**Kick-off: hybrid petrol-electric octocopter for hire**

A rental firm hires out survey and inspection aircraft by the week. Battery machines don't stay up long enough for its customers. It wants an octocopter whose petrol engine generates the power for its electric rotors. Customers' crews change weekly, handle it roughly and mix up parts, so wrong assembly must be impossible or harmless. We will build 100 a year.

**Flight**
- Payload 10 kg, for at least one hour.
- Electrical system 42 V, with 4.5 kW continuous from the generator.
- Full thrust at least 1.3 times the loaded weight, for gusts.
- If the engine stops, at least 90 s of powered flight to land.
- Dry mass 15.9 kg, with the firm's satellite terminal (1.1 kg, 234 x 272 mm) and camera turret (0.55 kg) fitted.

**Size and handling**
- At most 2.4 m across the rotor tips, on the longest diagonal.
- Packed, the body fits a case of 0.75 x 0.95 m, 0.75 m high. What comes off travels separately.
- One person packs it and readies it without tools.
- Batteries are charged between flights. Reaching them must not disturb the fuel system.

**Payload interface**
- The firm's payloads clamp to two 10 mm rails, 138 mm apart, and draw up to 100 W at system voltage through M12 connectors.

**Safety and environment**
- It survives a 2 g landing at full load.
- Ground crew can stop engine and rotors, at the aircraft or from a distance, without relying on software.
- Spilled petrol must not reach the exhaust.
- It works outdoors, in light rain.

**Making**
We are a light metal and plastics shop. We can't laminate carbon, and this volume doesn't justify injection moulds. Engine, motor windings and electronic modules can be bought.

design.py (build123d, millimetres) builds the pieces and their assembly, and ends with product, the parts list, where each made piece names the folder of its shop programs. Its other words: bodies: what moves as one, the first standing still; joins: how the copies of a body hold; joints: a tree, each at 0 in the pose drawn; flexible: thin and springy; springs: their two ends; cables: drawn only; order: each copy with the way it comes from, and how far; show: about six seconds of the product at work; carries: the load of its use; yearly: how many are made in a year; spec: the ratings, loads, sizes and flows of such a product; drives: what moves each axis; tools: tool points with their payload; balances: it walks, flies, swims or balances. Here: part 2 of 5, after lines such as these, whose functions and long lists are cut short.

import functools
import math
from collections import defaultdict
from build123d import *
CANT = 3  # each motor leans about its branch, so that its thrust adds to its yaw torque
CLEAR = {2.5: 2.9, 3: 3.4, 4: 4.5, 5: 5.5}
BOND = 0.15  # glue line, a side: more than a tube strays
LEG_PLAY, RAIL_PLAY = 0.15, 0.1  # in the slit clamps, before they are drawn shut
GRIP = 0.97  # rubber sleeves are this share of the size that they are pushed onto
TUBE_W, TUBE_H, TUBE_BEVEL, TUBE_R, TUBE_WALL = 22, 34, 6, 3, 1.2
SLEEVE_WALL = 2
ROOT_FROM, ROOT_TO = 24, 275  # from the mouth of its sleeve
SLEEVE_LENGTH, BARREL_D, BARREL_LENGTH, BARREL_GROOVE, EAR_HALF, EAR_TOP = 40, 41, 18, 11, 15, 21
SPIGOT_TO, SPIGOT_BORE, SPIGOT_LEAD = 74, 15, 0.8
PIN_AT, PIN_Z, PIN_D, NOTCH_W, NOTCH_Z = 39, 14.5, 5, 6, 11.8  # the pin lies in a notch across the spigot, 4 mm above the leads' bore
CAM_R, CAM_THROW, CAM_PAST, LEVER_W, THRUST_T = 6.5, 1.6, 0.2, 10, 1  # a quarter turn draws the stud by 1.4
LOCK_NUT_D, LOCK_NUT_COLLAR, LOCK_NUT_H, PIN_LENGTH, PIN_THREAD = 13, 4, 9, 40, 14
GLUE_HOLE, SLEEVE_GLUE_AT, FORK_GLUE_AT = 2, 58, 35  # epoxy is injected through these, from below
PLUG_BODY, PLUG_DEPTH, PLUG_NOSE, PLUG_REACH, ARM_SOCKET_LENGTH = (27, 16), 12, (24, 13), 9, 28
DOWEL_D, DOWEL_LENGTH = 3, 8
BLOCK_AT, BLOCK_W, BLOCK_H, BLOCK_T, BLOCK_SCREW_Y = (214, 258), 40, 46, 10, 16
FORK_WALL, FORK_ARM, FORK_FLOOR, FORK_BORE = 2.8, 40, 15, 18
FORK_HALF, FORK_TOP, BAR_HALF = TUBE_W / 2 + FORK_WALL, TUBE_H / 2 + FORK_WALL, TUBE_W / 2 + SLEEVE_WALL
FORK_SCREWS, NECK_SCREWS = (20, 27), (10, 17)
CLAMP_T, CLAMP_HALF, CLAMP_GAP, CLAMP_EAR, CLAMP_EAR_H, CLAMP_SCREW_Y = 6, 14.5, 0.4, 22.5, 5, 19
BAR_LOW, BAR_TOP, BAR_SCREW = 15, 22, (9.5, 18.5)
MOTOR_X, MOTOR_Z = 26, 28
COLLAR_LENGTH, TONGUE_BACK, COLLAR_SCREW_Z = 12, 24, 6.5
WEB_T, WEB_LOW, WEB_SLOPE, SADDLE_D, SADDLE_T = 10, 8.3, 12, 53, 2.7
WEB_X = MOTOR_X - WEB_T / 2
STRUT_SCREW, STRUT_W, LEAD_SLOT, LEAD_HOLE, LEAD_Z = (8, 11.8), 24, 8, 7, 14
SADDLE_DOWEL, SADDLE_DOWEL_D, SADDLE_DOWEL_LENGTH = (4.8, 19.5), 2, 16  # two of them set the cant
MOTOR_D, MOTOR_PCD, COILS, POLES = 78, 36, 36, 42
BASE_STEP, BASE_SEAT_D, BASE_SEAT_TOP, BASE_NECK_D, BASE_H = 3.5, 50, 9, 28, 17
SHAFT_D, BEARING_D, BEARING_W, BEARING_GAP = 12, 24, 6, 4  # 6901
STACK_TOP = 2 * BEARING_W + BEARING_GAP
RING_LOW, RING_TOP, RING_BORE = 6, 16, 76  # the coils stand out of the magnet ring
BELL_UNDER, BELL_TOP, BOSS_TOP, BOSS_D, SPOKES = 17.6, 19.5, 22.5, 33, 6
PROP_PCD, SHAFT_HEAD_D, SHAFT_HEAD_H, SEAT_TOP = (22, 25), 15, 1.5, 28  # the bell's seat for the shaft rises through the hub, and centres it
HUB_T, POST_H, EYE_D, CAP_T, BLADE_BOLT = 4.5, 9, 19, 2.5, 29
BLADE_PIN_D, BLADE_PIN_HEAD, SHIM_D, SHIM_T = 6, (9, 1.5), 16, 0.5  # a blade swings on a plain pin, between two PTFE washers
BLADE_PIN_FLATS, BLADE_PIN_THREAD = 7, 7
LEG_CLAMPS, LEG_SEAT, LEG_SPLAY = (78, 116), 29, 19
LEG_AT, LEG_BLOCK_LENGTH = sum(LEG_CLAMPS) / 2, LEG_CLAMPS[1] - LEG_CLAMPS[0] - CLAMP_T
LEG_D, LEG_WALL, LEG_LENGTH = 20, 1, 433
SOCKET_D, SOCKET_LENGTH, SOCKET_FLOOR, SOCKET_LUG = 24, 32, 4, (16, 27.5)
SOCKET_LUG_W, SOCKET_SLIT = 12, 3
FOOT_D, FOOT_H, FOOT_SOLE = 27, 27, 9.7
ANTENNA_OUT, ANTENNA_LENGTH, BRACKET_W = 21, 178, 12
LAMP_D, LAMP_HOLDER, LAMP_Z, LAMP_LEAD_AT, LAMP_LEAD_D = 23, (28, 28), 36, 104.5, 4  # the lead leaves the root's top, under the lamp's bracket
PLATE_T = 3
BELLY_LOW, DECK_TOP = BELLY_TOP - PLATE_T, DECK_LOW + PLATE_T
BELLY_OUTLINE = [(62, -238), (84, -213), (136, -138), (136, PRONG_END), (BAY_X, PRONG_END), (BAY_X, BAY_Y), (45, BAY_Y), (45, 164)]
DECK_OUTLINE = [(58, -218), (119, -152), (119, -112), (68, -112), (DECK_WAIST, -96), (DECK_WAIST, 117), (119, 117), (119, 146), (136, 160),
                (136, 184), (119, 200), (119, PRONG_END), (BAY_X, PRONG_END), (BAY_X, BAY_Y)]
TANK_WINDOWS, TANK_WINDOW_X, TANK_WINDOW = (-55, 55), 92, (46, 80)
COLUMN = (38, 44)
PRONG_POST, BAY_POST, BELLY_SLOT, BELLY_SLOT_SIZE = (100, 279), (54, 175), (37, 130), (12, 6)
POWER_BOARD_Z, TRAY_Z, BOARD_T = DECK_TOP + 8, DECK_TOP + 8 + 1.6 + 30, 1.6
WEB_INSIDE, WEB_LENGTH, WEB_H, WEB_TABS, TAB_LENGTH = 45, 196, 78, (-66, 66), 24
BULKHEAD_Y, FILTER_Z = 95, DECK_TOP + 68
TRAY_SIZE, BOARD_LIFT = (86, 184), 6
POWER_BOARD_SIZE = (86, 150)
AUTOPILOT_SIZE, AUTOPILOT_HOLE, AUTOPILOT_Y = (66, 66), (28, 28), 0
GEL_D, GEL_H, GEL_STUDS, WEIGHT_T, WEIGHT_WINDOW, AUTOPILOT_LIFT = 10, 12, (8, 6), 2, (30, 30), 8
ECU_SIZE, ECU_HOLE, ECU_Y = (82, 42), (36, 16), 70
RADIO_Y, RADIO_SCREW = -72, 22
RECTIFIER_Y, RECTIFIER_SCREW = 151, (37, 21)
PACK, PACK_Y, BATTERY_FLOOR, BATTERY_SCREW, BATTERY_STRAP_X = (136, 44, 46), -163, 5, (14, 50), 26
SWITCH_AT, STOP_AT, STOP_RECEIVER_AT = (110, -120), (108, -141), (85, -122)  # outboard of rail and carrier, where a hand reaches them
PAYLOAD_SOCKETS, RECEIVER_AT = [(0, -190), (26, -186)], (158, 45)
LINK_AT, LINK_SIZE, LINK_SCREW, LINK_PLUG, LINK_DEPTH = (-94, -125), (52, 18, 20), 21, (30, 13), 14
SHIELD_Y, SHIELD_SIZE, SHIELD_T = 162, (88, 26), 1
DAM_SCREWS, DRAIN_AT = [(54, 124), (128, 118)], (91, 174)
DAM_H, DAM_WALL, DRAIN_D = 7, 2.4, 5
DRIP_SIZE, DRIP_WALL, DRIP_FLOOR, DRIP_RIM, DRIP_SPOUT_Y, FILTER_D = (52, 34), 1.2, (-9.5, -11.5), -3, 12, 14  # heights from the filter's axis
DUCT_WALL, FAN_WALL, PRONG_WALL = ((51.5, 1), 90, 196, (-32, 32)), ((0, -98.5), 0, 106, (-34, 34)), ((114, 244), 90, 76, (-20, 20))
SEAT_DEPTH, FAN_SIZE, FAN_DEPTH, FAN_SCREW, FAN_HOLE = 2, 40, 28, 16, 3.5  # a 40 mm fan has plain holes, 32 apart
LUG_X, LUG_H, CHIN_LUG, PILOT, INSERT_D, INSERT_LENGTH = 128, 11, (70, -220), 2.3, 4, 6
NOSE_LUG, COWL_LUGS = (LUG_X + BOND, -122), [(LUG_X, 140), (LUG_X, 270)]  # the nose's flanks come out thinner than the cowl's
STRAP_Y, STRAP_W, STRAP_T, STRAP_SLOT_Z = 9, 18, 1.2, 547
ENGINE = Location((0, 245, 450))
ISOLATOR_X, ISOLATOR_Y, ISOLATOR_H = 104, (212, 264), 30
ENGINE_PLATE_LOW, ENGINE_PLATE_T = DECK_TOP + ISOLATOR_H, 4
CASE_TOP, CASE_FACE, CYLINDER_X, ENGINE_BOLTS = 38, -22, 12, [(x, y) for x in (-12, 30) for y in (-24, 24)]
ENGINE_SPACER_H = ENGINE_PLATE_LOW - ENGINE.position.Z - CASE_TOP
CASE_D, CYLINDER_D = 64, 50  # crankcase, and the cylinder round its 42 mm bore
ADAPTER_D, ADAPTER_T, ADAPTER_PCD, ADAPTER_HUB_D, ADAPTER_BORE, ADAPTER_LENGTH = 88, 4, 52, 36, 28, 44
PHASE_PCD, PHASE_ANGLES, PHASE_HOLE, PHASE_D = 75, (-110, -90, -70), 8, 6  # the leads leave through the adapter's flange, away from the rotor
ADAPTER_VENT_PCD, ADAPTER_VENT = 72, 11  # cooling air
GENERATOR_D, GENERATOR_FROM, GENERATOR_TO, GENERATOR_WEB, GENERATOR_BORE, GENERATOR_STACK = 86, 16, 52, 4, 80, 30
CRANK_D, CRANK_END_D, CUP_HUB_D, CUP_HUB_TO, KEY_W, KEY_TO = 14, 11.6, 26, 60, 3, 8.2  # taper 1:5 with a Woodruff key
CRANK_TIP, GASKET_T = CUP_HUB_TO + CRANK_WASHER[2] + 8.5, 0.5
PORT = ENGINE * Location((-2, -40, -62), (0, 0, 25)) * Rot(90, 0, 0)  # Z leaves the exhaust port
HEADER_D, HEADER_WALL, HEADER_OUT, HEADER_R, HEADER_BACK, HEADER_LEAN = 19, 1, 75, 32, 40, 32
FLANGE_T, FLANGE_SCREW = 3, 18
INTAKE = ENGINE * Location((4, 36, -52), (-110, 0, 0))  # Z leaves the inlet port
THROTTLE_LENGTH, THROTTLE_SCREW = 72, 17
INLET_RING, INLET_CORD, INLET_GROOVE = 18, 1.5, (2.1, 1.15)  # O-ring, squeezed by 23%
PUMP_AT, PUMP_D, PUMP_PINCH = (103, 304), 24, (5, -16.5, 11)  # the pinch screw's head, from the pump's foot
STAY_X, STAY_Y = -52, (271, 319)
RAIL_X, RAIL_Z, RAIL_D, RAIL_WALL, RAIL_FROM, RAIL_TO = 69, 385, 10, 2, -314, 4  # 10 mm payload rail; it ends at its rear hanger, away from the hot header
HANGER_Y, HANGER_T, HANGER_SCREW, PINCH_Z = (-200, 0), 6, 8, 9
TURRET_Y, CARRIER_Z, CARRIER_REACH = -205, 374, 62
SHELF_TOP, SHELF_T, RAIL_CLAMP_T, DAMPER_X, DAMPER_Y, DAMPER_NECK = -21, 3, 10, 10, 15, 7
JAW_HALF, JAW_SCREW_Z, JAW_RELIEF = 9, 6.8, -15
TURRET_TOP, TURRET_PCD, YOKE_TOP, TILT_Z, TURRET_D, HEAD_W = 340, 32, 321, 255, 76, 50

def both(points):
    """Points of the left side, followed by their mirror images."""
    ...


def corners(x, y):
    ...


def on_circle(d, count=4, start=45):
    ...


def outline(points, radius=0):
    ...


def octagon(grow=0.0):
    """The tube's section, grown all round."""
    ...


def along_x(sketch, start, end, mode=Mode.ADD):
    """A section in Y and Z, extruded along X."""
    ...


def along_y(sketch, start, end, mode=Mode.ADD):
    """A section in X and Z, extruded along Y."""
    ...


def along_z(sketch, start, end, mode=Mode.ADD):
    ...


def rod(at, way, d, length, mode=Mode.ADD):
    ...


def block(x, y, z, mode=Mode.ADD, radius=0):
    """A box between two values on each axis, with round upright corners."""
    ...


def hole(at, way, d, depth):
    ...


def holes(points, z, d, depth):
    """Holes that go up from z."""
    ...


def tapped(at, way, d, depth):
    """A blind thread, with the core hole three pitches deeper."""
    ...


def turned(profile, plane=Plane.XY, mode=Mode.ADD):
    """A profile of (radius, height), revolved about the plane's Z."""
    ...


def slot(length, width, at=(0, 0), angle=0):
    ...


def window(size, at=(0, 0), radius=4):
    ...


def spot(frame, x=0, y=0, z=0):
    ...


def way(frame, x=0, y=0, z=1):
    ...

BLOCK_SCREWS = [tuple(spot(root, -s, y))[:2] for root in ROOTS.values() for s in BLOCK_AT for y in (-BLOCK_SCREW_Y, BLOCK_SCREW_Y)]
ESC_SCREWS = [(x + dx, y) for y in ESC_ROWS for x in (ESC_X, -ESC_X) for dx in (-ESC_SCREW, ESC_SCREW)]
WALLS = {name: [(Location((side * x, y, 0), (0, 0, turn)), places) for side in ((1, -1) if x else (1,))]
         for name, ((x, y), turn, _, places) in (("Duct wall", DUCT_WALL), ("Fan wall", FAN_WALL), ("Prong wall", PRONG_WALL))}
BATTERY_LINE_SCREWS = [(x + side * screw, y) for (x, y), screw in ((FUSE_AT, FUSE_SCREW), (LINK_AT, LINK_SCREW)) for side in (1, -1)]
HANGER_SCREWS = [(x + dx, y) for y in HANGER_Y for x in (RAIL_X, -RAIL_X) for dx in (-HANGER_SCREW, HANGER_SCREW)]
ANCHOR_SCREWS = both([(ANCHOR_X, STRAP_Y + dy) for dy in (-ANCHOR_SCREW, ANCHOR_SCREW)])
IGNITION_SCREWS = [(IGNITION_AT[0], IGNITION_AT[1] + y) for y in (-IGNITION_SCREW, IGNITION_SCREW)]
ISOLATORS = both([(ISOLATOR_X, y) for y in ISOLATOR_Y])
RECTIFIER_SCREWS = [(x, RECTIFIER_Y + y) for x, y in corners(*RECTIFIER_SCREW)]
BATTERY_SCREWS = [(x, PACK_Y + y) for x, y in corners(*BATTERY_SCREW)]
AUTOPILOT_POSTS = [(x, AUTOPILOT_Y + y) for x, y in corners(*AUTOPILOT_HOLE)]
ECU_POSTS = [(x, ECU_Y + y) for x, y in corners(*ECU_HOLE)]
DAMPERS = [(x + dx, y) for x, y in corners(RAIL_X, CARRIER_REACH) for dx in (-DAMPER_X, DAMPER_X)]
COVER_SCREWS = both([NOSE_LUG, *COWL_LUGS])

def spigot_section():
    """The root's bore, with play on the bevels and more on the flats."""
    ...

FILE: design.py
def make_fork():
    """The branches leave along X and Y; the spigot points back between them."""
    h, top, neck = FORK_HALF, FORK_TOP, FORK_HALF * math.sqrt(2)
    inward = Rot(0, 0, 225)
    with BuildPart() as fork:
        along_z(outline([(h, h), (-h, h), (-h, neck - h), (-neck, 0), (0, -neck), (neck - h, -h), (h, -h)]), -top, top)
        fillet([e for e in fork.edges().filter_by(Axis.Z) if abs(e.center().X + e.center().Y - neck + 2 * h) < 0.01], 6)
        extrude(inward * (Plane.YZ.offset(h) * octagon(FORK_WALL)), ROOT_FROM - h)
        extrude(inward * (Plane.YZ.offset(ROOT_FROM) * spigot_section()), SPIGOT_TO - ROOT_FROM)
        for turn in (Rot(0, 0, 0), Rot(0, 0, 90)):
            extrude(turn * (Plane.YZ.offset(h) * octagon(FORK_WALL)), FORK_ARM - h)
            extrude(turn * (Plane.YZ.offset(FORK_FLOOR) * octagon(BOND)), FORK_ARM, mode=Mode.SUBTRACT)
            hole(spot(turn, FORK_FLOOR), way(turn, -1, 0, 0), FORK_BORE, FORK_FLOOR + 7)
            holes([tuple(spot(turn, x))[:2] for x in FORK_SCREWS], -top, 2.5, 2 * top)
            holes([tuple(spot(turn, FORK_GLUE_AT))[:2]], -top, GLUE_HOLE, FORK_WALL)
        hole(spot(inward, SPIGOT_TO), way(inward, -1, 0, 0), SPIGOT_BORE, SPIGOT_TO)
        chamfer(fork.faces().sort_by(Axis((0, 0, 0), (-1, -1, 0)))[-1].outer_wire().edges(), SPIGOT_LEAD)
        extrude(inward * (Plane.YZ.offset(SPIGOT_TO) * slot(*PLUG_BODY, angle=90)), -PLUG_DEPTH, mode=Mode.SUBTRACT)
        extrude(inward * Pos(0, 0, NOTCH_Z) * window((NOTCH_W, TUBE_W), (PIN_AT, 0), 0), top, mode=Mode.SUBTRACT)
        for s in NECK_SCREWS:
            for side in (1, -1):
                tapped(spot(inward, s, 0, side * top), (0, 0, -side), 2.5, 5)
    return fork.part


def cable_bush(seat, bore, flange, length):
    """Keeps a lead off the edges of a hole; its flange lies on z = 0"""
    r = seat / 2 + 0.2
    with BuildPart() as bush:
        turned([(bore / 2, -length), (r - 0.4, -length), (r, 1 - length), (r, 0), (flange / 2, 0), (flange / 2, 1), (bore / 2, 1)])
    return bush.part


LOCK = Pos(-PIN_AT, -EAR_HALF, PIN_Z) * Rot(90, 0, 0)  # on a root: Z leaves the ear under the lever, Y is up
CAM_PIVOT = Vector(0, 0, THRUST_T + CAM_R + CAM_THROW)


def make_lock_pin():
    """The cam lever's stud, with its axle; it passes through both ears, into the adjusting nut."""
    r, tip = PIN_D / 2, -PIN_LENGTH
    with BuildPart() as pin:
        turned([(0, tip), (r - 0.8, tip), (r, tip + 0.8), (r, CAM_PIVOT.Z + 3), (0, CAM_PIVOT.Z + 3)])
        rod(CAM_PIVOT - (LEVER_W / 2, 0, 0), (1, 0, 0), 3.5, LEVER_W)
    return pin.part


def make_lock_lever():
    """Shut, it lies over the sleeve with its cam past centre. Of its 1.4 mm of stroke, 0.65 close the jaws and about 0.3 raise the pull to 2.5 kN, with 75 N at its tip."""
    with BuildPart() as lever:
        rod((-LEVER_W / 2, -CAM_PAST, THRUST_T + CAM_R), (1, 0, 0), 2 * CAM_R, LEVER_W)
        along_x(outline([(2, 13), (11, 9), (13, 0), (13, -17), (17, -30), (14, -31), (9.5, -17.5), (9, -1), (3, 4)], 1), -LEVER_W / 2, LEVER_W / 2)
        block((-PIN_D / 2 - 0.1, PIN_D / 2 + 0.1), (-CAM_R - 1, 4.5), (0, 2 * CAM_R + 2), Mode.SUBTRACT)
        hole(CAM_PIVOT - (LEVER_W / 2, 0, 0), (1, 0, 0), 3.6, LEVER_W)
    return lever.part


def make_adjusting_nut():
    """Sets the lever's pull without steps: it is run up, with the lever open, until the lever bites at a third of its swing. A nylon ring keeps it set."""
    r = LOCK_NUT_D / 2
    with BuildPart() as nut:
        turned([(PIN_D / 2, 0), (LEVER_W / 2, 0), (LEVER_W / 2, LOCK_NUT_COLLAR), (r, LOCK_NUT_COLLAR), (r, LOCK_NUT_H - 0.5), (r - 0.5, LOCK_NUT_H), (PIN_D / 2, LOCK_NUT_H)])
        holes(on_circle(LOCK_NUT_D + 0.4, 18), LOCK_NUT_COLLAR, 1.2, LOCK_NUT_H)
    return nut.part


def arm_contacts(z, depth):
    """Two rows of three 3.5 mm power contacts, and two small ones, which stay spare."""
    holes([(x, y) for x in (-7, 0, 7) for y in (-3.2, 3.2)], z, 3.5, depth)
    holes([(-10.2, y) for y in (-1.3, 1.3)], z, 1, depth)


def make_arm_plug():
    """It stands on the floor of the spigot's oval pocket. Z points into the root, X up"""
    with BuildPart() as plug:
        along_z(slot(*(size - 0.06 for size in PLUG_BODY)), -PLUG_DEPTH, 0)
        along_z(slot(*PLUG_NOSE), 0, PLUG_REACH)
        chamfer(plug.faces().sort_by(Axis.Z)[-1].edges(), 0.5)
        block((PLUG_NOSE[0] / 2 - 1, PLUG_NOSE[0] / 2 + 1), (-1, 1), (0, PLUG_REACH - 1))  # key
        arm_contacts(1, PLUG_REACH)
    return plug.part


def make_arm_socket():
    """It fills the root, and a dowel sets its depth. Its contacts float in a wide mouth, so that the spigot alone carries the arm"""
    with BuildPart() as socket:
        along_z(Rot(0, 0, 90) * octagon(-TUBE_WALL - BOND), 0.5, ARM_SOCKET_LENGTH)
        along_z(slot(*(size + 0.8 for size in PLUG_NOSE)), 0, PLUG_REACH + 0.5, Mode.SUBTRACT)
        chamfer(socket.faces().sort_by(Axis.Z)[0].inner_wires()[0].edges(), 1)
        block((PLUG_NOSE[0] / 2 - 1, PLUG_NOSE[0] / 2 + 1.5), (-1.4, 1.4), (0, PLUG_REACH), Mode.SUBTRACT)
        hole((-TUBE_H / 2, 0, LEG_AT - SPIGOT_TO), (1, 0, 0), DOWEL_D, DOWEL_LENGTH)
    return socket.part


def bar_section():
    """The bar that lies on the tube's top, in clamps, tongues and leg blocks."""
    return outline(both([(BAR_HALF, BAR_LOW), (BAR_HALF, BAR_TOP)]), 1.5)


def make_clamp_half():
    """Two of them, one turned over, pinch a tube; each has one plain and one tapped ear."""
    shape = [(CLAMP_EAR, CLAMP_GAP), (CLAMP_EAR, CLAMP_GAP + CLAMP_EAR_H), (CLAMP_HALF, CLAMP_GAP + CLAMP_EAR_H), (CLAMP_HALF, BAR_TOP)]
    with BuildPart() as half:
        along_x(outline(both(shape)), -CLAMP_T / 2, CLAMP_T / 2)
        fillet(half.edges().filter_by(Axis.X).group_by(Axis.Z)[-1], 3)
        fillet(half.edges().filter_by(Axis.X).group_by(Axis.Z)[1].filter_by_position(Axis.Y, -CLAMP_HALF - 1, CLAMP_HALF + 1), 1.6)
        along_x(octagon(), -CLAMP_T, CLAMP_T, Mode.SUBTRACT)
        for y in (-BAR_SCREW[0], BAR_SCREW[0]):
            hole((-CLAMP_T / 2, y, BAR_SCREW[1]), (1, 0, 0), CLEAR[3], CLAMP_T)
        holes([(0, CLAMP_SCREW_Y)], 0, CLEAR[3], 8)
        holes([(0, -CLAMP_SCREW_Y)], 0, 3, 8)
    return half.part


def make_end_collar():
    """Rings the branch's end; its tongue runs back to the clamp and forward to the saddle."""
    with BuildPart() as collar:
        along_x(octagon(SLEEVE_WALL), -COLLAR_LENGTH, 0)
        along_x(outline(both([(BAR_HALF, 5), (BAR_HALF, BAR_LOW + 2)])), -COLLAR_LENGTH, 0)
        along_x(bar_section(), -TONGUE_BACK, WEB_X)
        along_x(octagon(BOND), -TONGUE_BACK, WEB_X, Mode.SUBTRACT)
        for y in (-BAR_SCREW[0], BAR_SCREW[0]):
            tapped((-TONGUE_BACK, y, BAR_SCREW[1]), (1, 0, 0), 3, 7)
            tapped((WEB_X, y, BAR_SCREW[1]), (-1, 0, 0), 3, 7)
        for y, z in both([SADDLE_DOWEL]):
            hole((WEB_X, y, z), (-1, 0, 0), SADDLE_DOWEL_D, SADDLE_DOWEL_LENGTH - WEB_T + 1)
        for z in (-COLLAR_SCREW_Z, COLLAR_SCREW_Z):
            hole((-COLLAR_LENGTH / 2, -20, z), (0, 1, 0), CLEAR[3], 40)
    return collar.part


def tube_plug():
    """The plug inside a branch's end, which takes the collar's screws."""
    along_x(octagon(-TUBE_WALL - BOND), -COLLAR_LENGTH, 0)


def plug_holes():
    """M3 threads for the collar's and the saddle's screws."""
    for z in (-COLLAR_SCREW_Z, COLLAR_SCREW_Z):
        hole((-COLLAR_LENGTH / 2, -20, z), (0, 1, 0), 3, 40)
    for y in (-STRUT_SCREW[0], STRUT_SCREW[0]):
        tapped((WEB_X, y, STRUT_SCREW[1]), (-1, 0, 0), 3, 7)

def make_strut():
    with BuildPart() as strut:
        along_y(outline([(0, -13), (4, -13), (WEB_X, 7), (WEB_X, BAR_LOW - 0.2), (10, BAR_LOW - 0.2), (1.2, 3), (1.2, BAR_LOW - 0.2), (0, BAR_LOW - 0.2)]),
                -STRUT_W / 2, STRUT_W / 2)
        fillet(strut.edges().filter_by(Axis.Y).filter_by_position(Axis.Z, 2, 4), 1.6)
        along_y(slot(15, 4.2, (8.5, 1), 50), -STRUT_W, STRUT_W, Mode.SUBTRACT)
        tube_plug()
        along_x(slot(22, LEAD_SLOT, (0, 2), 90), -COLLAR_LENGTH, 0, Mode.SUBTRACT)
        along_x(slot(40, LEAD_SLOT, (0, 11), 90), 0, WEB_X, Mode.SUBTRACT)
        plug_holes()
    return strut.part


def make_lamp_bracket():
    """Screwed to the inner face of a front leg clamp's bar. The lamp looks out over the root, and its lead comes up from inside"""
    d, length = LAMP_HOLDER
    lead = LEG_CLAMPS[0] + CLAMP_T / 2 - LAMP_LEAD_AT
    with BuildPart() as bracket:
        block((-length, 0), (-BAR_HALF, BAR_HALF), (BAR_LOW, LAMP_Z), radius=1)
        rod((-length, 0, LAMP_Z), (1, 0, 0), d, length)
        along_x(octagon(0.2), -length - 1, 1, Mode.SUBTRACT)
        hole((0, 0, LAMP_Z), (-1, 0, 0), LAMP_D + 0.2, 18)
        hole((0, 0, LAMP_Z), (-1, 0, 0), LEAD_SLOT, 2 - lead)
        hole((lead, 0, 0), (0, 0, 1), LAMP_LEAD_D, LAMP_Z)
        for y in (-BAR_SCREW[0], BAR_SCREW[0]):
            hole((0, y, BAR_SCREW[1]), (-1, 0, 0), PILOT, 11)
    return bracket.part


def make_lamp():
    with BuildPart() as lamp:
        rod((0, 0, -18), (0, 0, 1), LAMP_D, 18)
        add(Solid.make_sphere(12).moved(Pos(0, 0, -3.5)).split(Plane.XY))
    return lamp.part


SADDLE = Pos(MOTOR_X, 0, MOTOR_Z) * Rot(-CANT, 0, 0)  # turned half round, it leans the other way
SADDLE_SCREWS = [(side * y, z) for y, z in (BAR_SCREW, STRUT_SCREW) for side in (1, -1)]


def make_saddle():
    """The motor stands on z = 0; the web's holes are skewed by the cant."""
    low, to_saddle = WEB_LOW - MOTOR_Z, SADDLE.inverse()
    with BuildPart() as saddle:
        rod((0, 0, -SADDLE_T), (0, 0, 1), SADDLE_D, SADDLE_T)
        along_x(outline(both([(BAR_HALF, low), (BAR_HALF + WEB_SLOPE, low + WEB_SLOPE), (BAR_HALF + WEB_SLOPE, -SADDLE_T)])), -WEB_T / 2, WEB_T / 2)
        for y, z in SADDLE_SCREWS:
            hole(spot(to_saddle, WEB_X, y, z), (1, 0, 0), CLEAR[3], WEB_T)
        for y, z in both([SADDLE_DOWEL]):
            hole(spot(to_saddle, WEB_X, y, z), (1, 0, 0), SADDLE_DOWEL_D, WEB_T)
        hole(spot(to_saddle, WEB_X, 0, LEAD_Z), (1, 0, 0), LEAD_HOLE, WEB_T)
        hole((0, 0, 0), (0, 0, -1), 20, 3.5)
        holes(on_circle(MOTOR_PCD), -SADDLE_T, CLEAR[4], SADDLE_T)
    return saddle.part


# ---- Motors: flat outer-rotor type
def make_motor_base():
    """The bearings go in from below, against the lip; the saddle shuts them in."""
    seat = BEARING_D / 2
    with BuildPart() as base:
        turned([(seat + 0.3, 0), (SADDLE_D / 2, 0), (SADDLE_D / 2, BASE_STEP), (BASE_SEAT_D / 2, BASE_STEP), (BASE_SEAT_D / 2, BASE_SEAT_TOP - 0.5),
                (BASE_SEAT_D / 2 - 0.5, BASE_SEAT_TOP), (BASE_NECK_D / 2, BASE_SEAT_TOP), (BASE_NECK_D / 2, BASE_H), (10.5, BASE_H), (10.5, STACK_TOP), (seat, STACK_TOP), (seat, 0.3)])
        holes(on_circle(MOTOR_PCD), 0, 4, BASE_SEAT_TOP)
        holes(on_circle(MOTOR_PCD + 2.5, 4, 0), 0, 8.5, BASE_SEAT_TOP)  # cooling air
    return base.part


def wound_stator(bore, outside, yoke, height, coils):
    """Yoke, coils and pole shoes, from z = 0."""
    turned([(bore / 2, 0), (yoke / 2, 0), (yoke / 2, 2.5), (outside / 2, 2.5), (outside / 2, height - 2.5), (yoke / 2, height - 2.5), (yoke / 2, height), (bore / 2, height)])
    width = 0.8 * math.pi * yoke / coils
    coil = Solid.make_box(outside / 2 - yoke / 2 - 0.4, width, height - 0.4, Plane((yoke / 2 - 0.4, -width / 2, 0.2)))
    add([Rot(0, 0, k * 360 / coils) * coil for k in range(coils)])


def make_stator():
    with BuildPart() as stator:
        wound_stator(BASE_SEAT_D + 0.06, 72.4, 54, 11.5, COILS)
    return stator.part


def magnet_ring(outside, bore, height, poles):
    turned([(bore / 2, 0), (outside / 2, 0), (outside / 2, height), (bore / 2, height)])
    width = 0.82 * math.pi * bore / poles
    magnet = Solid.make_box(1.6, width, height - 2.5, Plane((bore / 2 - 1.4, -width / 2, 0.3)))
    add([Rot(0, 0, k * 360 / poles) * magnet for k in range(poles)])


def make_magnet_ring():
    with BuildPart() as ring:
        magnet_ring(MOTOR_D, RING_BORE, RING_TOP - RING_LOW, POLES)
    return ring.part


def bell_window():
    with BuildSketch(mode=Mode.PRIVATE) as sector:
        Circle(35)
        Circle(BOSS_D / 2 + 3, mode=Mode.SUBTRACT)
        with PolarLocations(20, SPOKES):
            Rectangle(40, 4, mode=Mode.SUBTRACT)
        fillet(sector.vertices(), 2.2)
    return sector.sketch


def prop_screws(inverted):
    """On a wider circle for inverted propellers, so that neither hand fits the other's motor at any angle"""
    return on_circle(PROP_PCD[inverted])


def make_bell(inverted=False):
    spigot = RING_BORE / 2 - 0.03
    with BuildPart() as bell:
        turned([(SHAFT_D / 2, STACK_TOP), (7.5, STACK_TOP), (7.5, BELL_UNDER), (36.5, BELL_UNDER), (36.5, RING_TOP - 1.5), (spigot, RING_TOP - 1.5), (spigot, RING_TOP),
                (MOTOR_D / 2, RING_TOP), (MOTOR_D / 2, BELL_TOP), (BOSS_D / 2, BELL_TOP), (BOSS_D / 2, BOSS_TOP), (SHAFT_HEAD_D / 2, BOSS_TOP), (SHAFT_HEAD_D / 2, SEAT_TOP),
                (SHAFT_D / 2, SEAT_TOP)])
        along_z(bell_window(), BELL_UNDER, BELL_TOP, Mode.SUBTRACT)
        holes(prop_screws(inverted), BELL_UNDER, 3, BOSS_TOP - BELL_UNDER)
    return bell.part


def make_bell_inverted():
    return make_bell(True)


# The shaft is 0.05 tight in the bell, slides in the bearings, and has the groove of a DIN 471 circlip
SHAFT_PROFILE = [(3, -2.6), (5.6, -2.6), (5.99, -2.2), (5.99, -1.1), (5.75, -1.1), (5.75, 0), (5.99, 0), (5.99, STACK_TOP), (6.025, STACK_TOP + 0.5), (6.025, SEAT_TOP),
                 (SHAFT_HEAD_D / 2, SEAT_TOP), (SHAFT_HEAD_D / 2, SEAT_TOP + SHAFT_HEAD_H), (3, SEAT_TOP + SHAFT_HEAD_H)]


def make_motor_shaft():
    with BuildPart() as shaft:
        turned(SHAFT_PROFILE)
    return shaft.part


def ring(outside, bore, height):
    with BuildPart() as part:
        Cylinder(outside / 2, height, align=(Align.CENTER, Align.CENTER, Align.MIN))
        Hole(bore / 2)
    return part.part


def make_bearing_spacer():
    """Lies between the inner rings."""
    return ring(15, SHAFT_D + 0.1, BEARING_GAP)


def make_circlip():
    with BuildPart() as clip:
        add(ring(15.4, 11.5, 1))
        block((4, 9), (-1, 1), (0, 1), Mode.SUBTRACT)
    return clip.part


def hub_outline():
    with BuildSketch(mode=Mode.PRIVATE) as sketch:
        with BuildLine():
            tip = Vector(BLADE_BOLT + 3.5, 8.3)
            ThreePointArc(tip, (0, 14.5), (-tip.X, tip.Y))
            ThreePointArc((-tip.X, tip.Y), (-BLADE_BOLT - 9, 0), -tip)
            ThreePointArc(-tip, (0, -14.5), (tip.X, -tip.Y))
            ThreePointArc((tip.X, -tip.Y), (BLADE_BOLT + 9, 0), tip)
        make_face()
    return sketch.sketch


def make_prop_hub(inverted=False):
    with BuildPart() as hub:
        along_z(hub_outline(), 0, HUB_T)
        for x, y in prop_screws(inverted):
            rod((x, y, HUB_T), (0, 0, 1), 6, POST_H)
        holes(prop_screws(inverted), 0, CLEAR[3], HUB_T + POST_H)
        holes([(0, 0)], 0, SHAFT_HEAD_D + 0.1, HUB_T)
        holes(both([(BLADE_BOLT, 0)]), 0, BLADE_PIN_D, HUB_T)
    return hub.part


def make_prop_hub_inverted():
    return make_prop_hub(True)


def make_prop_cap(inverted=False):
    with BuildPart() as cap:
        along_z(hub_outline() - slot(2 * BLADE_BOLT - 14, 8), 0, CAP_T)
        holes(prop_screws(inverted), 0, CLEAR[3], CAP_T)
        holes(both([(BLADE_BOLT, 0)]), 0, BLADE_PIN_D, CAP_T)
    return cap.part


def make_prop_cap_inverted():
    return make_prop_cap(True)


# The pin ends 0.2 under the cap's face, so that its screw sets the washers' grip on the blade
BLADE_PIN_TOP, BLADE_PIN_R = HUB_T + POST_H + CAP_T - 0.2, BLADE_PIN_D / 2 - 0.015
BLADE_PIN_PROFILE = [(BLADE_PIN_R - 0.3, BLADE_PIN_TOP), (BLADE_PIN_R, BLADE_PIN_TOP - 0.3), (BLADE_PIN_R, 0), (BLADE_PIN_HEAD[0] / 2, 0), (BLADE_PIN_HEAD[0] / 2, -BLADE_PIN_HEAD[1])]


def make_blade_pin():
    """In double shear between hub and cap, it bears the blade's 1.25 kN with 130 MPa of bending"""
    with BuildPart() as pin:
        turned([(0, BLADE_PIN_TOP), *BLADE_PIN_PROFILE, (0, -BLADE_PIN_HEAD[1])])
        tapped((0, 0, BLADE_PIN_TOP), (0, 0, -1), 4, BLADE_PIN_THREAD)
        for side in (1, -1):  # flats for a spanner
            block((side * BLADE_PIN_FLATS / 2, side * 5), (-5, 5), (-BLADE_PIN_HEAD[1], 0), Mode.SUBTRACT)
    return pin.part


# ---- Legs and antennas
LEG = Pos(0, 0, -LEG_SEAT) * Rot(0, 180 - LEG_SPLAY, 0)  # in the leg block: Z runs down the leg, X inward


def make_leg_block():
    half, slope = LEG_BLOCK_LENGTH / 2, math.tan(math.radians(LEG_SPLAY))
    with BuildPart() as leg_block:
        along_y(outline([(-half, -BAR_LOW), (half, -BAR_LOW), (half, -LEG_SEAT + half * slope), (-half, -LEG_SEAT - half * slope)]), -BAR_HALF, BAR_HALF)
        along_x(octagon(BOND), -half, half, Mode.SUBTRACT)
        for x, y in corners(half, BAR_SCREW[0]):
            tapped((x, y, -BAR_SCREW[1]), (-x, 0, 0), 3, 7)
        hole(LEG.position, -way(LEG), 5, 16)
    return leg_block.part


def make_leg_socket():
    """A slit clamp, screwed to the leg block through its floor."""
    x, z = SOCKET_LUG
    with BuildPart() as socket:
        rod((0, 0, 0), (0, 0, 1), SOCKET_D, SOCKET_LENGTH)
        block((0, x + 4), (-SOCKET_LUG_W / 2, SOCKET_LUG_W / 2), (z - 4.5, SOCKET_LENGTH))
        hole((0, 0, SOCKET_LENGTH), (0, 0, -1), LEG_D + LEG_PLAY, SOCKET_LENGTH - SOCKET_FLOOR)
        hole((0, 0, 0), (0, 0, 1), CLEAR[5], SOCKET_FLOOR)
        block((0, x + 5), (-SOCKET_SLIT / 2, SOCKET_SLIT / 2), (SOCKET_LENGTH - 14, SOCKET_LENGTH), Mode.SUBTRACT)
        hole((x, 0, z), (0, 1, 0), CLEAR[3], SOCKET_LUG_W)
        hole((x, 0, z), (0, -1, 0), 3, SOCKET_LUG_W)
    return socket.part


def make_leg():
    return ring(LEG_D, LEG_D - 2 * LEG_WALL, LEG_LENGTH)


def make_foot():
    """The leg ends on z = 0."""
    with BuildPart() as foot:
        turned([(0, 0), (GRIP * LEG_D / 2, 0), (GRIP * LEG_D / 2, FOOT_SOLE - FOOT_H), (11.8, FOOT_SOLE - FOOT_H), (12.3, -2), (FOOT_D / 2, 1), (FOOT_D / 2, FOOT_SOLE - 4), (10, FOOT_SOLE), (0, FOOT_SOLE)])
    return foot.part


def make_wing_screw():
    with BuildPart() as screw:
        turned([(0, -12), (1.5, -12), (1.5, 0), (3.2, 0), (3.2, 5), (0, 5)])
        along_y(slot(16, 6, (0, 6)), -1.2, 1.2)
    return screw.part


def make_antenna_bracket():
    """Screwed to the inner face of a leg clamp's bar; turned half round for the other side."""
    with BuildPart() as bracket:
        block((-BRACKET_W / 2, BRACKET_W / 2), (-BAR_HALF, BAR_HALF), (BAR_LOW, BAR_TOP), radius=1)
        along_z(slot(ANTENNA_OUT + BRACKET_W, BRACKET_W, (0, ANTENNA_OUT / 2), 90), BAR_LOW, BAR_TOP)
        along_x(octagon(0.2), -BRACKET_W, BRACKET_W, Mode.SUBTRACT)
        holes([(0, ANTENNA_OUT)], BAR_LOW, 6.6, 8)  # SMA bulkhead, in a panel of 3 mm
        holes([(0, ANTENNA_OUT)], BAR_LOW, 9.4, BAR_TOP - BAR_LOW - 3)
        for y in (-BAR_SCREW[0], BAR_SCREW[0]):
            hole((-BRACKET_W / 2, y, BAR_SCREW[1]), (1, 0, 0), PILOT, BRACKET_W)
    return bracket.part


def make_antenna_jack():
    with BuildPart() as jack:
        turned([(0, -8), (1.5, -8), (1.5, -5.5), (4.5, -5.5), (4.5, -3), (3.175, -3), (3.175, 9), (0, 9)])
    return jack.part


def make_antenna_nut():
    with BuildPart() as nut:
        with BuildSketch():
            RegularPolygon(4, 6, major_radius=False)
            Circle(3.175, mode=Mode.SUBTRACT)
        extrude(amount=3)
    return nut.part


def make_antenna():
    with BuildPart() as antenna:
        turned([(0, 9), (3.175, 9), (3.175, 4), (4, 4), (4, 16), (3.1, 18), (3.1, 80), (5.3, 82), (5.3, 110), (5.8, 111), (5.8, ANTENNA_LENGTH - 1), (4.8, ANTENNA_LENGTH), (0, ANTENNA_LENGTH)])
    return antenna.part


def countersunk(points, z, d):
    for x, y in points:
        turned([(0, -PLATE_T), (CLEAR[d] / 2, -PLATE_T), (CLEAR[d] / 2, CLEAR[d] / 2 - 1.12 * d), (1.12 * d, 0), (0, 0)], Plane((x, y, z)), Mode.SUBTRACT)


def wall_slots(low):
    """For the shear walls' tabs."""
    for at, places in (wall for some in WALLS.values() for wall in some):
        for x in places:
            along_z(at * slot(TAB_LENGTH + 3.4, PLATE_T + 0.2, (x, 0)), low, PLATE_T, Mode.SUBTRACT)


def make_belly_plate():
    with BuildPart() as plate:
        along_z(outline(both(BELLY_OUTLINE), 6), 0, PLATE_T)
        for x, y in both([(TANK_WINDOW_X, y) for y in TANK_WINDOWS]):
            along_z(window(TANK_WINDOW, (x, y), 12), 0, PLATE_T, Mode.SUBTRACT)
        for at in both([BELLY_SLOT]):
            along_z(slot(*BELLY_SLOT_SIZE, at), 0, PLATE_T, Mode.SUBTRACT)  # the spill dam seals them from inside
        holes([DRAIN_AT], 0, DRAIN_D, PLATE_T)
        holes(BLOCK_SCREWS, 0, CLEAR[4], PLATE_T)
        holes([*ESC_SCREWS, *BATTERY_LINE_SCREWS, *corners(*COLUMN), *both([PRONG_POST, BAY_POST, CHIN_LUG, *DAM_SCREWS]), *COVER_SCREWS, *IGNITION_SCREWS], 0, CLEAR[3], PLATE_T)
        holes([SWITCH_AT], 0, 7.2, PLATE_T)
        holes([STOP_AT, *PAYLOAD_SOCKETS], 0, 12.2, PLATE_T)
        wall_slots(PLATE_T - SEAT_DEPTH)
        along_z(window([size + 2 for size in LINK_PLUG], LINK_AT, 3.5), 0, PLATE_T, Mode.SUBTRACT)
        countersunk([*HANGER_SCREWS, *ANCHOR_SCREWS], PLATE_T, 3)
    return plate.part


def make_deck():
    with BuildPart() as deck:
        along_z(outline(both(DECK_OUTLINE), 5), 0, PLATE_T)
        for size, at in (((44, 52), (0, -58)), ((44, 52), (0, 58)), ((60, 34), (0, 0)), ((56, 26), (0, RECTIFIER_Y)), ((34, 17), (LINK_AT[0], LINK_AT[1] - 4))):
            along_z(window(size, at, 8), 0, PLATE_T, Mode.SUBTRACT)
        for x, y in both([(WEB_INSIDE + PLATE_T / 2, y) for y in WEB_TABS]):
            along_z(slot(TAB_LENGTH + 3.4, PLATE_T + 0.2, (x, y), 90), 0, PLATE_T, Mode.SUBTRACT)
        for y in (-BULKHEAD_Y, BULKHEAD_Y):
            along_z(slot(TAB_LENGTH + 3.4, PLATE_T + 0.2, (0, y)), 0, PLATE_T, Mode.SUBTRACT)
        wall_slots(0)
        holes([*BLOCK_SCREWS, *ISOLATORS], 0, CLEAR[4], PLATE_T)
        holes([*corners(*COLUMN), *both([PRONG_POST, BAY_POST]), *RECTIFIER_SCREWS, *BATTERY_SCREWS], 0, CLEAR[3], PLATE_T)
        holes([DRAIN_AT], 0, DRAIN_D, PLATE_T)
    return deck.part


def tabs(places):
    """Tabs under the edge y = 0, with a relief at each root."""
    for x in places:
        block((x - TAB_LENGTH / 2, x + TAB_LENGTH / 2), (-PLATE_T, 0), (0, PLATE_T))
        holes([(x + side * (TAB_LENGTH / 2 + 1.7), 0) for side in (1, -1)], 0, 3.4, PLATE_T)


def make_web():
    """Wall between a tank and the electronics"""
    with BuildPart() as web:
        along_z(window((WEB_LENGTH, WEB_H), (0, WEB_H / 2), 2), 0, PLATE_T)
        tabs(WEB_TABS)
        for x in (-62, 0, 62):
            along_z(window((50, 42), (x, 33), 8), 0, PLATE_T, Mode.SUBTRACT)
        along_z(slot(STRAP_W + 5, 3.2, (STRAP_Y, STRAP_SLOT_Z - DECK_TOP)), 0, PLATE_T, Mode.SUBTRACT)
    return web.part


def make_bulkhead():
    with BuildPart() as bulkhead:
        along_z(window((2 * WEB_INSIDE - 0.2, WEB_H), (0, WEB_H / 2), 2), 0, PLATE_T)
        tabs([0])
        along_z(window((72, 51), (0, 33), 8), 0, PLATE_T, Mode.SUBTRACT)
        holes([(0, FILTER_Z - DECK_TOP)], 0, CLEAR[5], PLATE_T)
    return bulkhead.part


def shear_wall(wall):
    """It stands on y = 0, with tabs into belly plate and deck."""
    _, _, length, places = wall
    along_z(window((length, BLOCK_H), (0, BLOCK_H / 2), 2), 0, PLATE_T)
    for x in places:
        block((x - TAB_LENGTH / 2, x + TAB_LENGTH / 2), (0.2 - SEAT_DEPTH, BLOCK_H + PLATE_T - 0.2), (0, PLATE_T))
        holes([(x + side * (TAB_LENGTH / 2 + 1.7), y) for side in (1, -1) for y in (0, BLOCK_H)], 0, 3.4, PLATE_T)


def make_duct_wall():
    """The tank closes its windows"""
    with BuildPart() as wall:
        shear_wall(DUCT_WALL)
        for x in (-72, -24, 24, 72):
            along_z(window((36, 28), (x, BLOCK_H / 2), 10), 0, PLATE_T, Mode.SUBTRACT)
    return wall.part


def make_fan_wall():
    """The fan blows through its middle, and the leads pass at its sides"""
    with BuildPart() as wall:
        shear_wall(FAN_WALL)
        holes([(0, BLOCK_H / 2)], 0, FAN_SIZE - 3, PLATE_T)
        holes([(x, BLOCK_H / 2 + y) for x, y in corners(FAN_SCREW, FAN_SCREW)], 0, CLEAR[3], PLATE_T)
        for x in (35, -35):
            along_z(window((20, 26), (x, BLOCK_H / 2)), 0, PLATE_T, Mode.SUBTRACT)
    return wall.part


def make_prong_wall():
    """Makes one beam of the two prongs that carry the engine"""
    with BuildPart() as wall:
        shear_wall(PRONG_WALL)
        for x in PRONG_WALL[3]:
            holes([(x, BLOCK_H / 2)], 0, 26, PLATE_T)
    return wall.part


def make_heat_shield():
    """Under the belly plate's rear edge, above the header."""
    with BuildPart() as shield:
        along_z(window(SHIELD_SIZE, radius=6), 0, SHIELD_T)
    return shield.part


def make_spill_dam():
    """Bedded in fuel-proof sealant across the belly plate, behind the tanks. It shuts the two slots, and a spill leaves by the plate's sides, not over the exhaust"""
    line = [Vector(p) for p in both([*DAM_SCREWS, (BELLY_OUTLINE[3][0] - 1, DAM_SCREWS[1][1])][::-1])]
    with BuildPart() as dam:
        for a, b in zip(line, line[1:]):
            run = b - a
            along_z(slot(run.length + DAM_WALL, DAM_WALL, a + run / 2, math.degrees(math.atan2(run.Y, run.X))), 0, DAM_H)
        for at in both([BELLY_SLOT]):
            along_z(window([size + 7 for size in BELLY_SLOT_SIZE], at, 2), 0, DAM_WALL)
        for x, y in both(DAM_SCREWS):
            rod((x, y, 0), (0, 0, 1), 7, DAM_H + 2)
        holes(both(DAM_SCREWS), 0, PILOT, DAM_H + 0.5)
    return dam.part


DRIP_TRAY = Pos(0, BULKHEAD_Y + PLATE_T / 2, FILTER_Z)
DRIP_SPOUT = Vector(DRIP_SIZE[0] / 2 + 8, DRIP_SPOUT_Y, DRIP_FLOOR[1] + DRIP_WALL + 1.4)


def make_drip_tray():
    """Bonded to the bulkhead under the filter's three hose joints. Its floor falls to a spout, from which a hose leads overboard, beside the engine"""
    x, length, (high, low) = DRIP_SIZE[0] / 2, DRIP_SIZE[1], DRIP_FLOOR
    trough = lambda inset, top: outline([(inset - x, high + inset), (x - inset, low + inset), (x - inset, top), (inset - x, top)])
    with BuildPart() as tray:
        along_y(trough(0, DRIP_RIM), 0, length)
        along_y(trough(DRIP_WALL, DRIP_RIM), DRIP_WALL, length - DRIP_WALL, Mode.SUBTRACT)
        along_y(slot(2 * FILTER_D, FILTER_D + 0.6, (0, FILTER_D / 2 - 0.3), 90), 0, DRIP_WALL, Mode.SUBTRACT)
        rod(DRIP_SPOUT, (-1, 0, 0), DRAIN_D, 8 + DRIP_WALL / 2)
        hole(DRIP_SPOUT, (-1, 0, 0), 2.6, 8 + DRIP_WALL)
    return tray.part


def make_autopilot_weight():
    """With board and spacers, 82 g ride on four gel posts of 1 N/mm: 35 Hz upright and 19 Hz sideways, under rotors (55 Hz), blades (110 Hz) and engine (183 Hz)"""
    with BuildPart() as weight:
        along_z(window(AUTOPILOT_SIZE, radius=3) - window(WEIGHT_WINDOW), 0, WEIGHT_T)
        holes(corners(*AUTOPILOT_HOLE), 0, CLEAR[3], WEIGHT_T)
    return weight.part


def make_damping_post():
    """10 mm of silicone gel between two thin plates, each with a stud"""
    with BuildPart() as post:
        turned([(0, -GEL_STUDS[0]), (1.5, -GEL_STUDS[0]), (1.5, 0), (GEL_D / 2, 0), (GEL_D / 2, GEL_H), (1.5, GEL_H), (1.5, GEL_H + GEL_STUDS[1]), (0, GEL_H + GEL_STUDS[1])])
    return post.part


def make_tray():
    """Carries autopilot, engine controller and radio"""
    with BuildPart() as tray:
        along_z(window(TRAY_SIZE, radius=5), 0, PLATE_T)
        for size, at in (((38, 44), (0, AUTOPILOT_Y)), ((50, 22), (0, ECU_Y)), ((40, 10), (0, -42)), ((40, 10), (0, 40))):
            along_z(window(size, at), 0, PLATE_T, Mode.SUBTRACT)
        holes([*corners(*COLUMN), *both([(RADIO_SCREW, RADIO_Y)]), *AUTOPILOT_POSTS, *ECU_POSTS], 0, CLEAR[3], PLATE_T)
    return tray.part


def make_battery_tray():
    x, y = PACK[0] / 2 + 0.5, PACK[1] + 0.5
    with BuildPart() as tray:
        along_z(window((2 * x + 4, 2 * y + 4), radius=3), 0, BATTERY_FLOOR + 10)
        block((-x, x), (-y, y), (BATTERY_FLOOR, 20), Mode.SUBTRACT)
        for sx, sy in corners(*BATTERY_SCREW):
            rod((sx, sy, 0), (0, 0, 1), 8, BATTERY_FLOOR + 5)
            hole((sx, sy, 0), (0, 0, 1), PILOT, BATTERY_FLOOR + 5)
        for side in (1, -1):
            block((side * (BATTERY_STRAP_X - 7), side * (BATTERY_STRAP_X + 7)), (-60, 60), (0, 2), Mode.SUBTRACT)
            block((side * (BATTERY_STRAP_X - 7), side * (BATTERY_STRAP_X + 7)), (-60, 60), (BATTERY_FLOOR, 20), Mode.SUBTRACT)
        along_z(window((26, 70)), 0, BATTERY_FLOOR, Mode.SUBTRACT)
        holes([(sx, sy - PACK_Y) for sx, sy in BLOCK_SCREWS if sy < 0 and abs(sx) < 80], 0, 9, 20)  # way to the root blocks' screws
    return tray.part


def make_battery_strap():
    with BuildPart() as strap:
        y, top = PACK[1] + 2.55, BATTERY_FLOOR + PACK[2]
        inside = [(y, 2), (y, BATTERY_FLOOR + 1), (PACK[1] + 0.25, top)]
        along_x(outline(both([(y + 1.2, 0.8), (y + 1.2, BATTERY_FLOOR + 1), (PACK[1] + 1.45, top + 1.2)])) - outline(both(inside)), -6, 6)
    return strap.part


def make_pump_bracket():
    """Hangs under the left prong, with its plate's top on z = 0; a slit collar grips the pump."""
    x, y = PUMP_AT
    ear = Vector(x, y, 0) + PUMP_PINCH
    with BuildPart() as bracket:
        along_z(outline([(92, 263), (135, 263), (135, 318), (124, 330), (92, 330)], 6), -4, 0)
        rod((x, y, 0), (0, 0, 1), PUMP_D + 4.5, 16)
        block((x - 8.5, ear.X), (ear.Y - 3.5, y), (ear.Z - 5, 16))
        hole((x, y, 0), (0, 0, 1), PUMP_D + 0.3, 16)
        block((x - 1, x + 1), (y - 25, y), (ear.Z - 6, 16), Mode.SUBTRACT)
        block((x - 16, x + 16), (y - 25, y), (ear.Z - 6, ear.Z - 5), Mode.SUBTRACT)
        hole(ear, (-1, 0, 0), CLEAR[3], PUMP_PINCH[0])
        hole(ear, (-1, 0, 0), PILOT, 14)
        hole((*PUMP_AT, -4), (0, 0, 1), 10, 4)
        holes([PRONG_POST, COWL_LUGS[1]], -4, CLEAR[3], 4)
    return bracket.part


def board(size, mounts):
    with BuildPart() as part:
        along_z(window(size, radius=3), 0, BOARD_T)
        holes(corners(*mounts), 0, 3.2, BOARD_T)
    return part.part

def make_power_board():
    return board(POWER_BOARD_SIZE, COLUMN)


def make_autopilot():
    return board(AUTOPILOT_SIZE, AUTOPILOT_HOLE)


def make_engine_controller():
    return board(ECU_SIZE, ECU_HOLE)


# ---- Payload rails
def make_rail():
    return ring(RAIL_D, RAIL_D - 2 * RAIL_WALL, RAIL_TO - RAIL_FROM)


def make_rail_cap():
    with BuildPart() as cap:
        turned([(0, 0), (GRIP * RAIL_D / 2, 0), (GRIP * RAIL_D / 2, 8), (6.2, 8), (6.2, -9), (4.5, -11), (0, -11)])
    return cap.part


def make_hanger():
    """The rail runs along Y through the origin; the screw below it draws the slit shut."""
    top = BELLY_LOW - RAIL_Z
    with BuildPart() as hanger:
        along_y(outline(both([(7, -37), (7, 18), (12, 29), (12, top)])), -HANGER_T / 2, HANGER_T / 2)
        edges = hanger.edges().filter_by(Axis.Y).group_by(Axis.Z)
        fillet(edges[0] + edges[1] + edges[2], 6.5)
        for cut in (slot(24, 6, (0, 22), 90), slot(20, 9, (0, -24.5), 90), slot(18, 3, (0, -10), 90)):
            along_y(cut, -HANGER_T, HANGER_T, Mode.SUBTRACT)
        hole((0, -HANGER_T, 0), (0, 1, 0), RAIL_D + RAIL_PLAY, 2 * HANGER_T)
        hole((0, 0, -PINCH_Z), (1, 0, 0), CLEAR[3], 10)
        hole((0, 0, -PINCH_Z), (-1, 0, 0), 3, 10)
        for x in (-HANGER_SCREW, HANGER_SCREW):
            tapped((x, 0, top), (0, 0, -1), 3, 6)
    return hanger.part


def make_rail_clamp():
    """Its jaws are open at the top: the screw above the rail shuts it in and draws them tight, and without that screw the carrier drops off. The shelf, toward +Y, carries two dampers."""
    low, seat = SHELF_TOP - SHELF_T, RAIL_D + RAIL_PLAY
    with BuildPart() as clamp:
        along_y(outline(both([(JAW_HALF, low), (JAW_HALF, JAW_SCREW_Z + 4)])), -RAIL_CLAMP_T / 2, RAIL_CLAMP_T / 2)
        block((-17, 17), (-RAIL_CLAMP_T / 2, DAMPER_Y + 7), (low, SHELF_TOP))
        along_y(slot(3 * seat, seat, (0, seat), 90), -RAIL_CLAMP_T, RAIL_CLAMP_T, Mode.SUBTRACT)
        along_y(slot(-2 * JAW_RELIEF, 6, angle=90), -RAIL_CLAMP_T, RAIL_CLAMP_T, Mode.SUBTRACT)
        hole((0, 0, JAW_SCREW_Z), (1, 0, 0), CLEAR[3], 10)
        hole((0, 0, JAW_SCREW_Z), (-1, 0, 0), 3, 10)
        holes(both([(DAMPER_X, DAMPER_Y)]), low, DAMPER_NECK, SHELF_T)
    return clamp.part


def make_damper():
    """A rubber ball with a groove at each end; z = 0 is the shelf's top."""
    neck, gap = DAMPER_NECK / 2, CARRIER_Z - RAIL_Z - SHELF_TOP
    with BuildPart() as damper:
        turned([(2, -SHELF_T - 1.5), (4, -SHELF_T - 1.5), (4.8, -SHELF_T), (neck, -SHELF_T), (neck, 0), (4.8, 0), (6.5, 3), (6.5, gap - 3), (4.8, gap), (neck, gap),
                (neck, gap + PLATE_T), (4.8, gap + PLATE_T), (4, gap + PLATE_T + 1.5), (2, gap + PLATE_T + 1.5)])
    return damper.part


def make_carrier():
    x, y = RAIL_X + 17, CARRIER_REACH
    with BuildPart() as carrier:
        half = [(14, -28), (RAIL_X - 17, -y - 7), (x, -y - 7), (x, -y + 7), (RAIL_X - 3, -y + 7), (30, -12)]
        along_z(outline(both([*half, *[(px, -py) for px, py in half[::-1]]]), 4), 0, PLATE_T)
        for px, py in corners(38, 39):
            along_z(slot(36, 9, (px, py), math.copysign(48, px * py)), 0, PLATE_T, Mode.SUBTRACT)
        holes(DAMPERS, 0, DAMPER_NECK, PLATE_T)
        holes(on_circle(TURRET_PCD), 0, CLEAR[3], PLATE_T)
        holes([(0, 0)], 0, 18, PLATE_T)
    return carrier.part


def make_turret_neck():
    height = CARRIER_Z - TURRET_TOP
    with BuildPart() as neck:
        turned([(11, 0), (24, 0), (24, 5), (20, 7), (20, 12), (23, 12), (23, 22), (20, 22), (20, height - 6), (24, height - 3), (24, height), (11, height)])
        holes(on_circle(TURRET_PCD), 0, CLEAR[3], height)
    return neck.part


# ---- Engine and generator
ADAPTER = Pos(CASE_FACE, 0, 0) * Rot(0, -90, 0)  # in the engine: Z leaves the crankcase toward the generator


def in_engine(frame):
    return ENGINE.inverse() * frame


def make_engine_plate():
    middle = ENGINE.position.Y
    with BuildPart() as plate:
        along_z(window((2 * ISOLATOR_X + 18, 76), (0, sum(ISOLATOR_Y) / 2), 8), 0, ENGINE_PLATE_T)
        for size, at in (((52, 46), (-58, middle - 9)), ((26, 52), (9, middle - 6)), ((40, 40), (66, middle - 7))):
            along_z(window(size, at, 8), 0, ENGINE_PLATE_T, Mode.SUBTRACT)
        holes(ISOLATORS, 0, CLEAR[4], ENGINE_PLATE_T)
        holes([(x, middle + y) for x, y in ENGINE_BOLTS], 0, CLEAR[5], ENGINE_PLATE_T)
        holes([(STAY_X, STAY_Y[0])], 0, 4, ENGINE_PLATE_T)
    return plate.part


def make_engine_spacer():
    return ring(12, CLEAR[5], ENGINE_SPACER_H)


def make_isolator():
    """A spring in elastomer between two tapped cups."""
    coils = [point for z in (5, 10, 15, 20) for point in ((8, z), (10.5, z + 1), (10.5, z + 3), (8, z + 4))]
    with BuildPart() as isolator:
        turned([(0, 0), (11, 0), (11, 4), (8, 4), *coils, (8, ISOLATOR_H - 4), (11, ISOLATOR_H - 4), (11, ISOLATOR_H), (0, ISOLATOR_H)])
        hole((0, 0, 0), (0, 0, 1), 4, 9)
        hole((0, 0, ISOLATOR_H), (0, 0, -1), 4, 9)
    return isolator.part


def make_engine():
    """Crankcase and finned cylinder, head down."""
    port, intake = in_engine(PORT), in_engine(INTAKE)
    with BuildPart() as engine:
        rod((CASE_FACE, 0, 0), (1, 0, 0), CASE_D, 42 - CASE_FACE)
        block((-18, 36), (-30, 30), (8, CASE_TOP), radius=6)
        rod((CYLINDER_X, 0, -104), (0, 0, 1), CYLINDER_D, 90)
        for z in range(-100, -36, 7):
            block((CYLINDER_X - 32, CYLINDER_X + 30), (-34, 31), (z, z + 2.5), radius=7)
        extrude(port * slot(2 * FLANGE_SCREW + 12, 26), -26)
        extrude(port * Pos(0, 0, -GASKET_T) * slot(2 * FLANGE_SCREW + 16, 30), 10, mode=Mode.SUBTRACT)
        extrude(intake * slot(2 * THROTTLE_SCREW + 12, 26), -20)
        rod((CASE_FACE, 0, 0), (-1, 0, 0), ADAPTER_BORE - 0.05, 3)  # the main bearing's boss centres the stator
        hole((CASE_FACE - 3, 0, 0), (1, 0, 0), CRANK_D + 0.1, 73)
        hole(port.position, -way(port), HEADER_D - 2, 24)
        hole(intake.position, -way(intake), 16, 18)
        for side in (1, -1):
            hole(spot(port, side * FLANGE_SCREW), -way(port), 5, 11)
            hole(spot(intake, side * THROTTLE_SCREW), -way(intake), 4, 11)
        for x, y in ENGINE_BOLTS:
            hole((x, y, CASE_TOP), (0, 0, -1), 5, 12)
        for x, y in on_circle(ADAPTER_PCD):
            hole(spot(ADAPTER, x, y), (1, 0, 0), 4, 10)
        hole((CYLINDER_X, 0, -104), (0, 0, 1), 10, 12)
    return engine.part


def make_exhaust_gasket():
    """Between the port's face and the header's flange, which lies on z = 0"""
    with BuildPart() as gasket:
        along_z(slot(2 * FLANGE_SCREW + 12, 26), -GASKET_T, 0)
        holes([(0, 0)], -GASKET_T, HEADER_D - 2, GASKET_T)
        holes(both([(FLANGE_SCREW, 0)]), -GASKET_T, CLEAR[5], GASKET_T)
    return gasket.part


def make_inlet_ring():
    with BuildPart() as seal:
        Torus((INLET_RING + INLET_CORD) / 2, INLET_CORD / 2)
    return seal.part


def make_fan_housing():
    """Leads the flywheel fan's air down over the cylinder."""
    with BuildPart() as housing:
        rod((42, 0, 0), (1, 0, 0), 108, 32)
        block((42, 66), (-36, 36), (-106, -30), radius=4)
        block((-20, 66), (-36, 36), (-110, -104), radius=8)
        rod((42, 4, -110), (0, 0, -1), 26, 4)  # cover over the head's sensor
        for y, z in on_circle(94):
            rod((74, y, z), (1, 0, 0), 7, 4)  # screw heads
        hole((42, 0, 0), (1, 0, 0), 103, 29)
        block((42, 63), (-33, 33), (-102, -30), Mode.SUBTRACT)
        hole((CYLINDER_X, 0, -111), (0, 0, 1), 24, 8)
        for k in range(8):
            along_x(Rot(0, 0, 45 * k) * slot(24, 9, (27, 0)), 70, 75, Mode.SUBTRACT)
    return housing.part


def make_crankshaft():
    """Along Z, from the crankcase's face: generator end, and flywheel with its fan."""
    web = GENERATOR_TO - GENERATOR_WEB
    with BuildPart() as crank:
        turned([(0, -88), (8, -88), (8, -74), (47, -74), (47, -66), (CRANK_D / 2, -66), (CRANK_D / 2, web),
                (CRANK_END_D / 2 + 0.1, CUP_HUB_TO - 1), (4, CUP_HUB_TO - 1), (4, CRANK_TIP), (0, CRANK_TIP)])
        add([Rot(0, 0, 30 * k) * Solid.make_box(22, 2, 16, Plane((24, 0, -89))) for k in range(12)])
        block((3, KEY_TO - 0.2), (-KEY_W / 2, KEY_W / 2), (web + 2, CUP_HUB_TO - 3))  # its key
    return crank.part


PHASE_WAYS = [on_circle(PHASE_PCD, 1, angle)[0] for angle in PHASE_ANGLES]


def make_generator_adapter():
    with BuildPart() as adapter:
        turned([(ADAPTER_BORE / 2, 0), (ADAPTER_D / 2, 0), (ADAPTER_D / 2, ADAPTER_T), (21, ADAPTER_T), (21, GENERATOR_FROM), (ADAPTER_HUB_D / 2, GENERATOR_FROM),
                (ADAPTER_HUB_D / 2, ADAPTER_LENGTH - 0.5), (ADAPTER_HUB_D / 2 - 0.5, ADAPTER_LENGTH), (ADAPTER_BORE / 2, ADAPTER_LENGTH)])
        holes(on_circle(ADAPTER_PCD), 0, CLEAR[4], ADAPTER_T)
        holes(PHASE_WAYS, 0, PHASE_HOLE, ADAPTER_T)
        holes(on_circle(ADAPTER_VENT_PCD, 12, 0)[:7], 0, ADAPTER_VENT, ADAPTER_T)
    return adapter.part


def make_generator_stator():
    with BuildPart() as stator:
        wound_stator(ADAPTER_HUB_D + 0.06, 73.6, 46, GENERATOR_STACK, 18)
    return stator.part


def make_generator_magnets():
    with BuildPart() as magnets:
        magnet_ring(GENERATOR_BORE - 0.06, 77.4, GENERATOR_TO - GENERATOR_WEB - GENERATOR_FROM, 24)
    return magnets.part
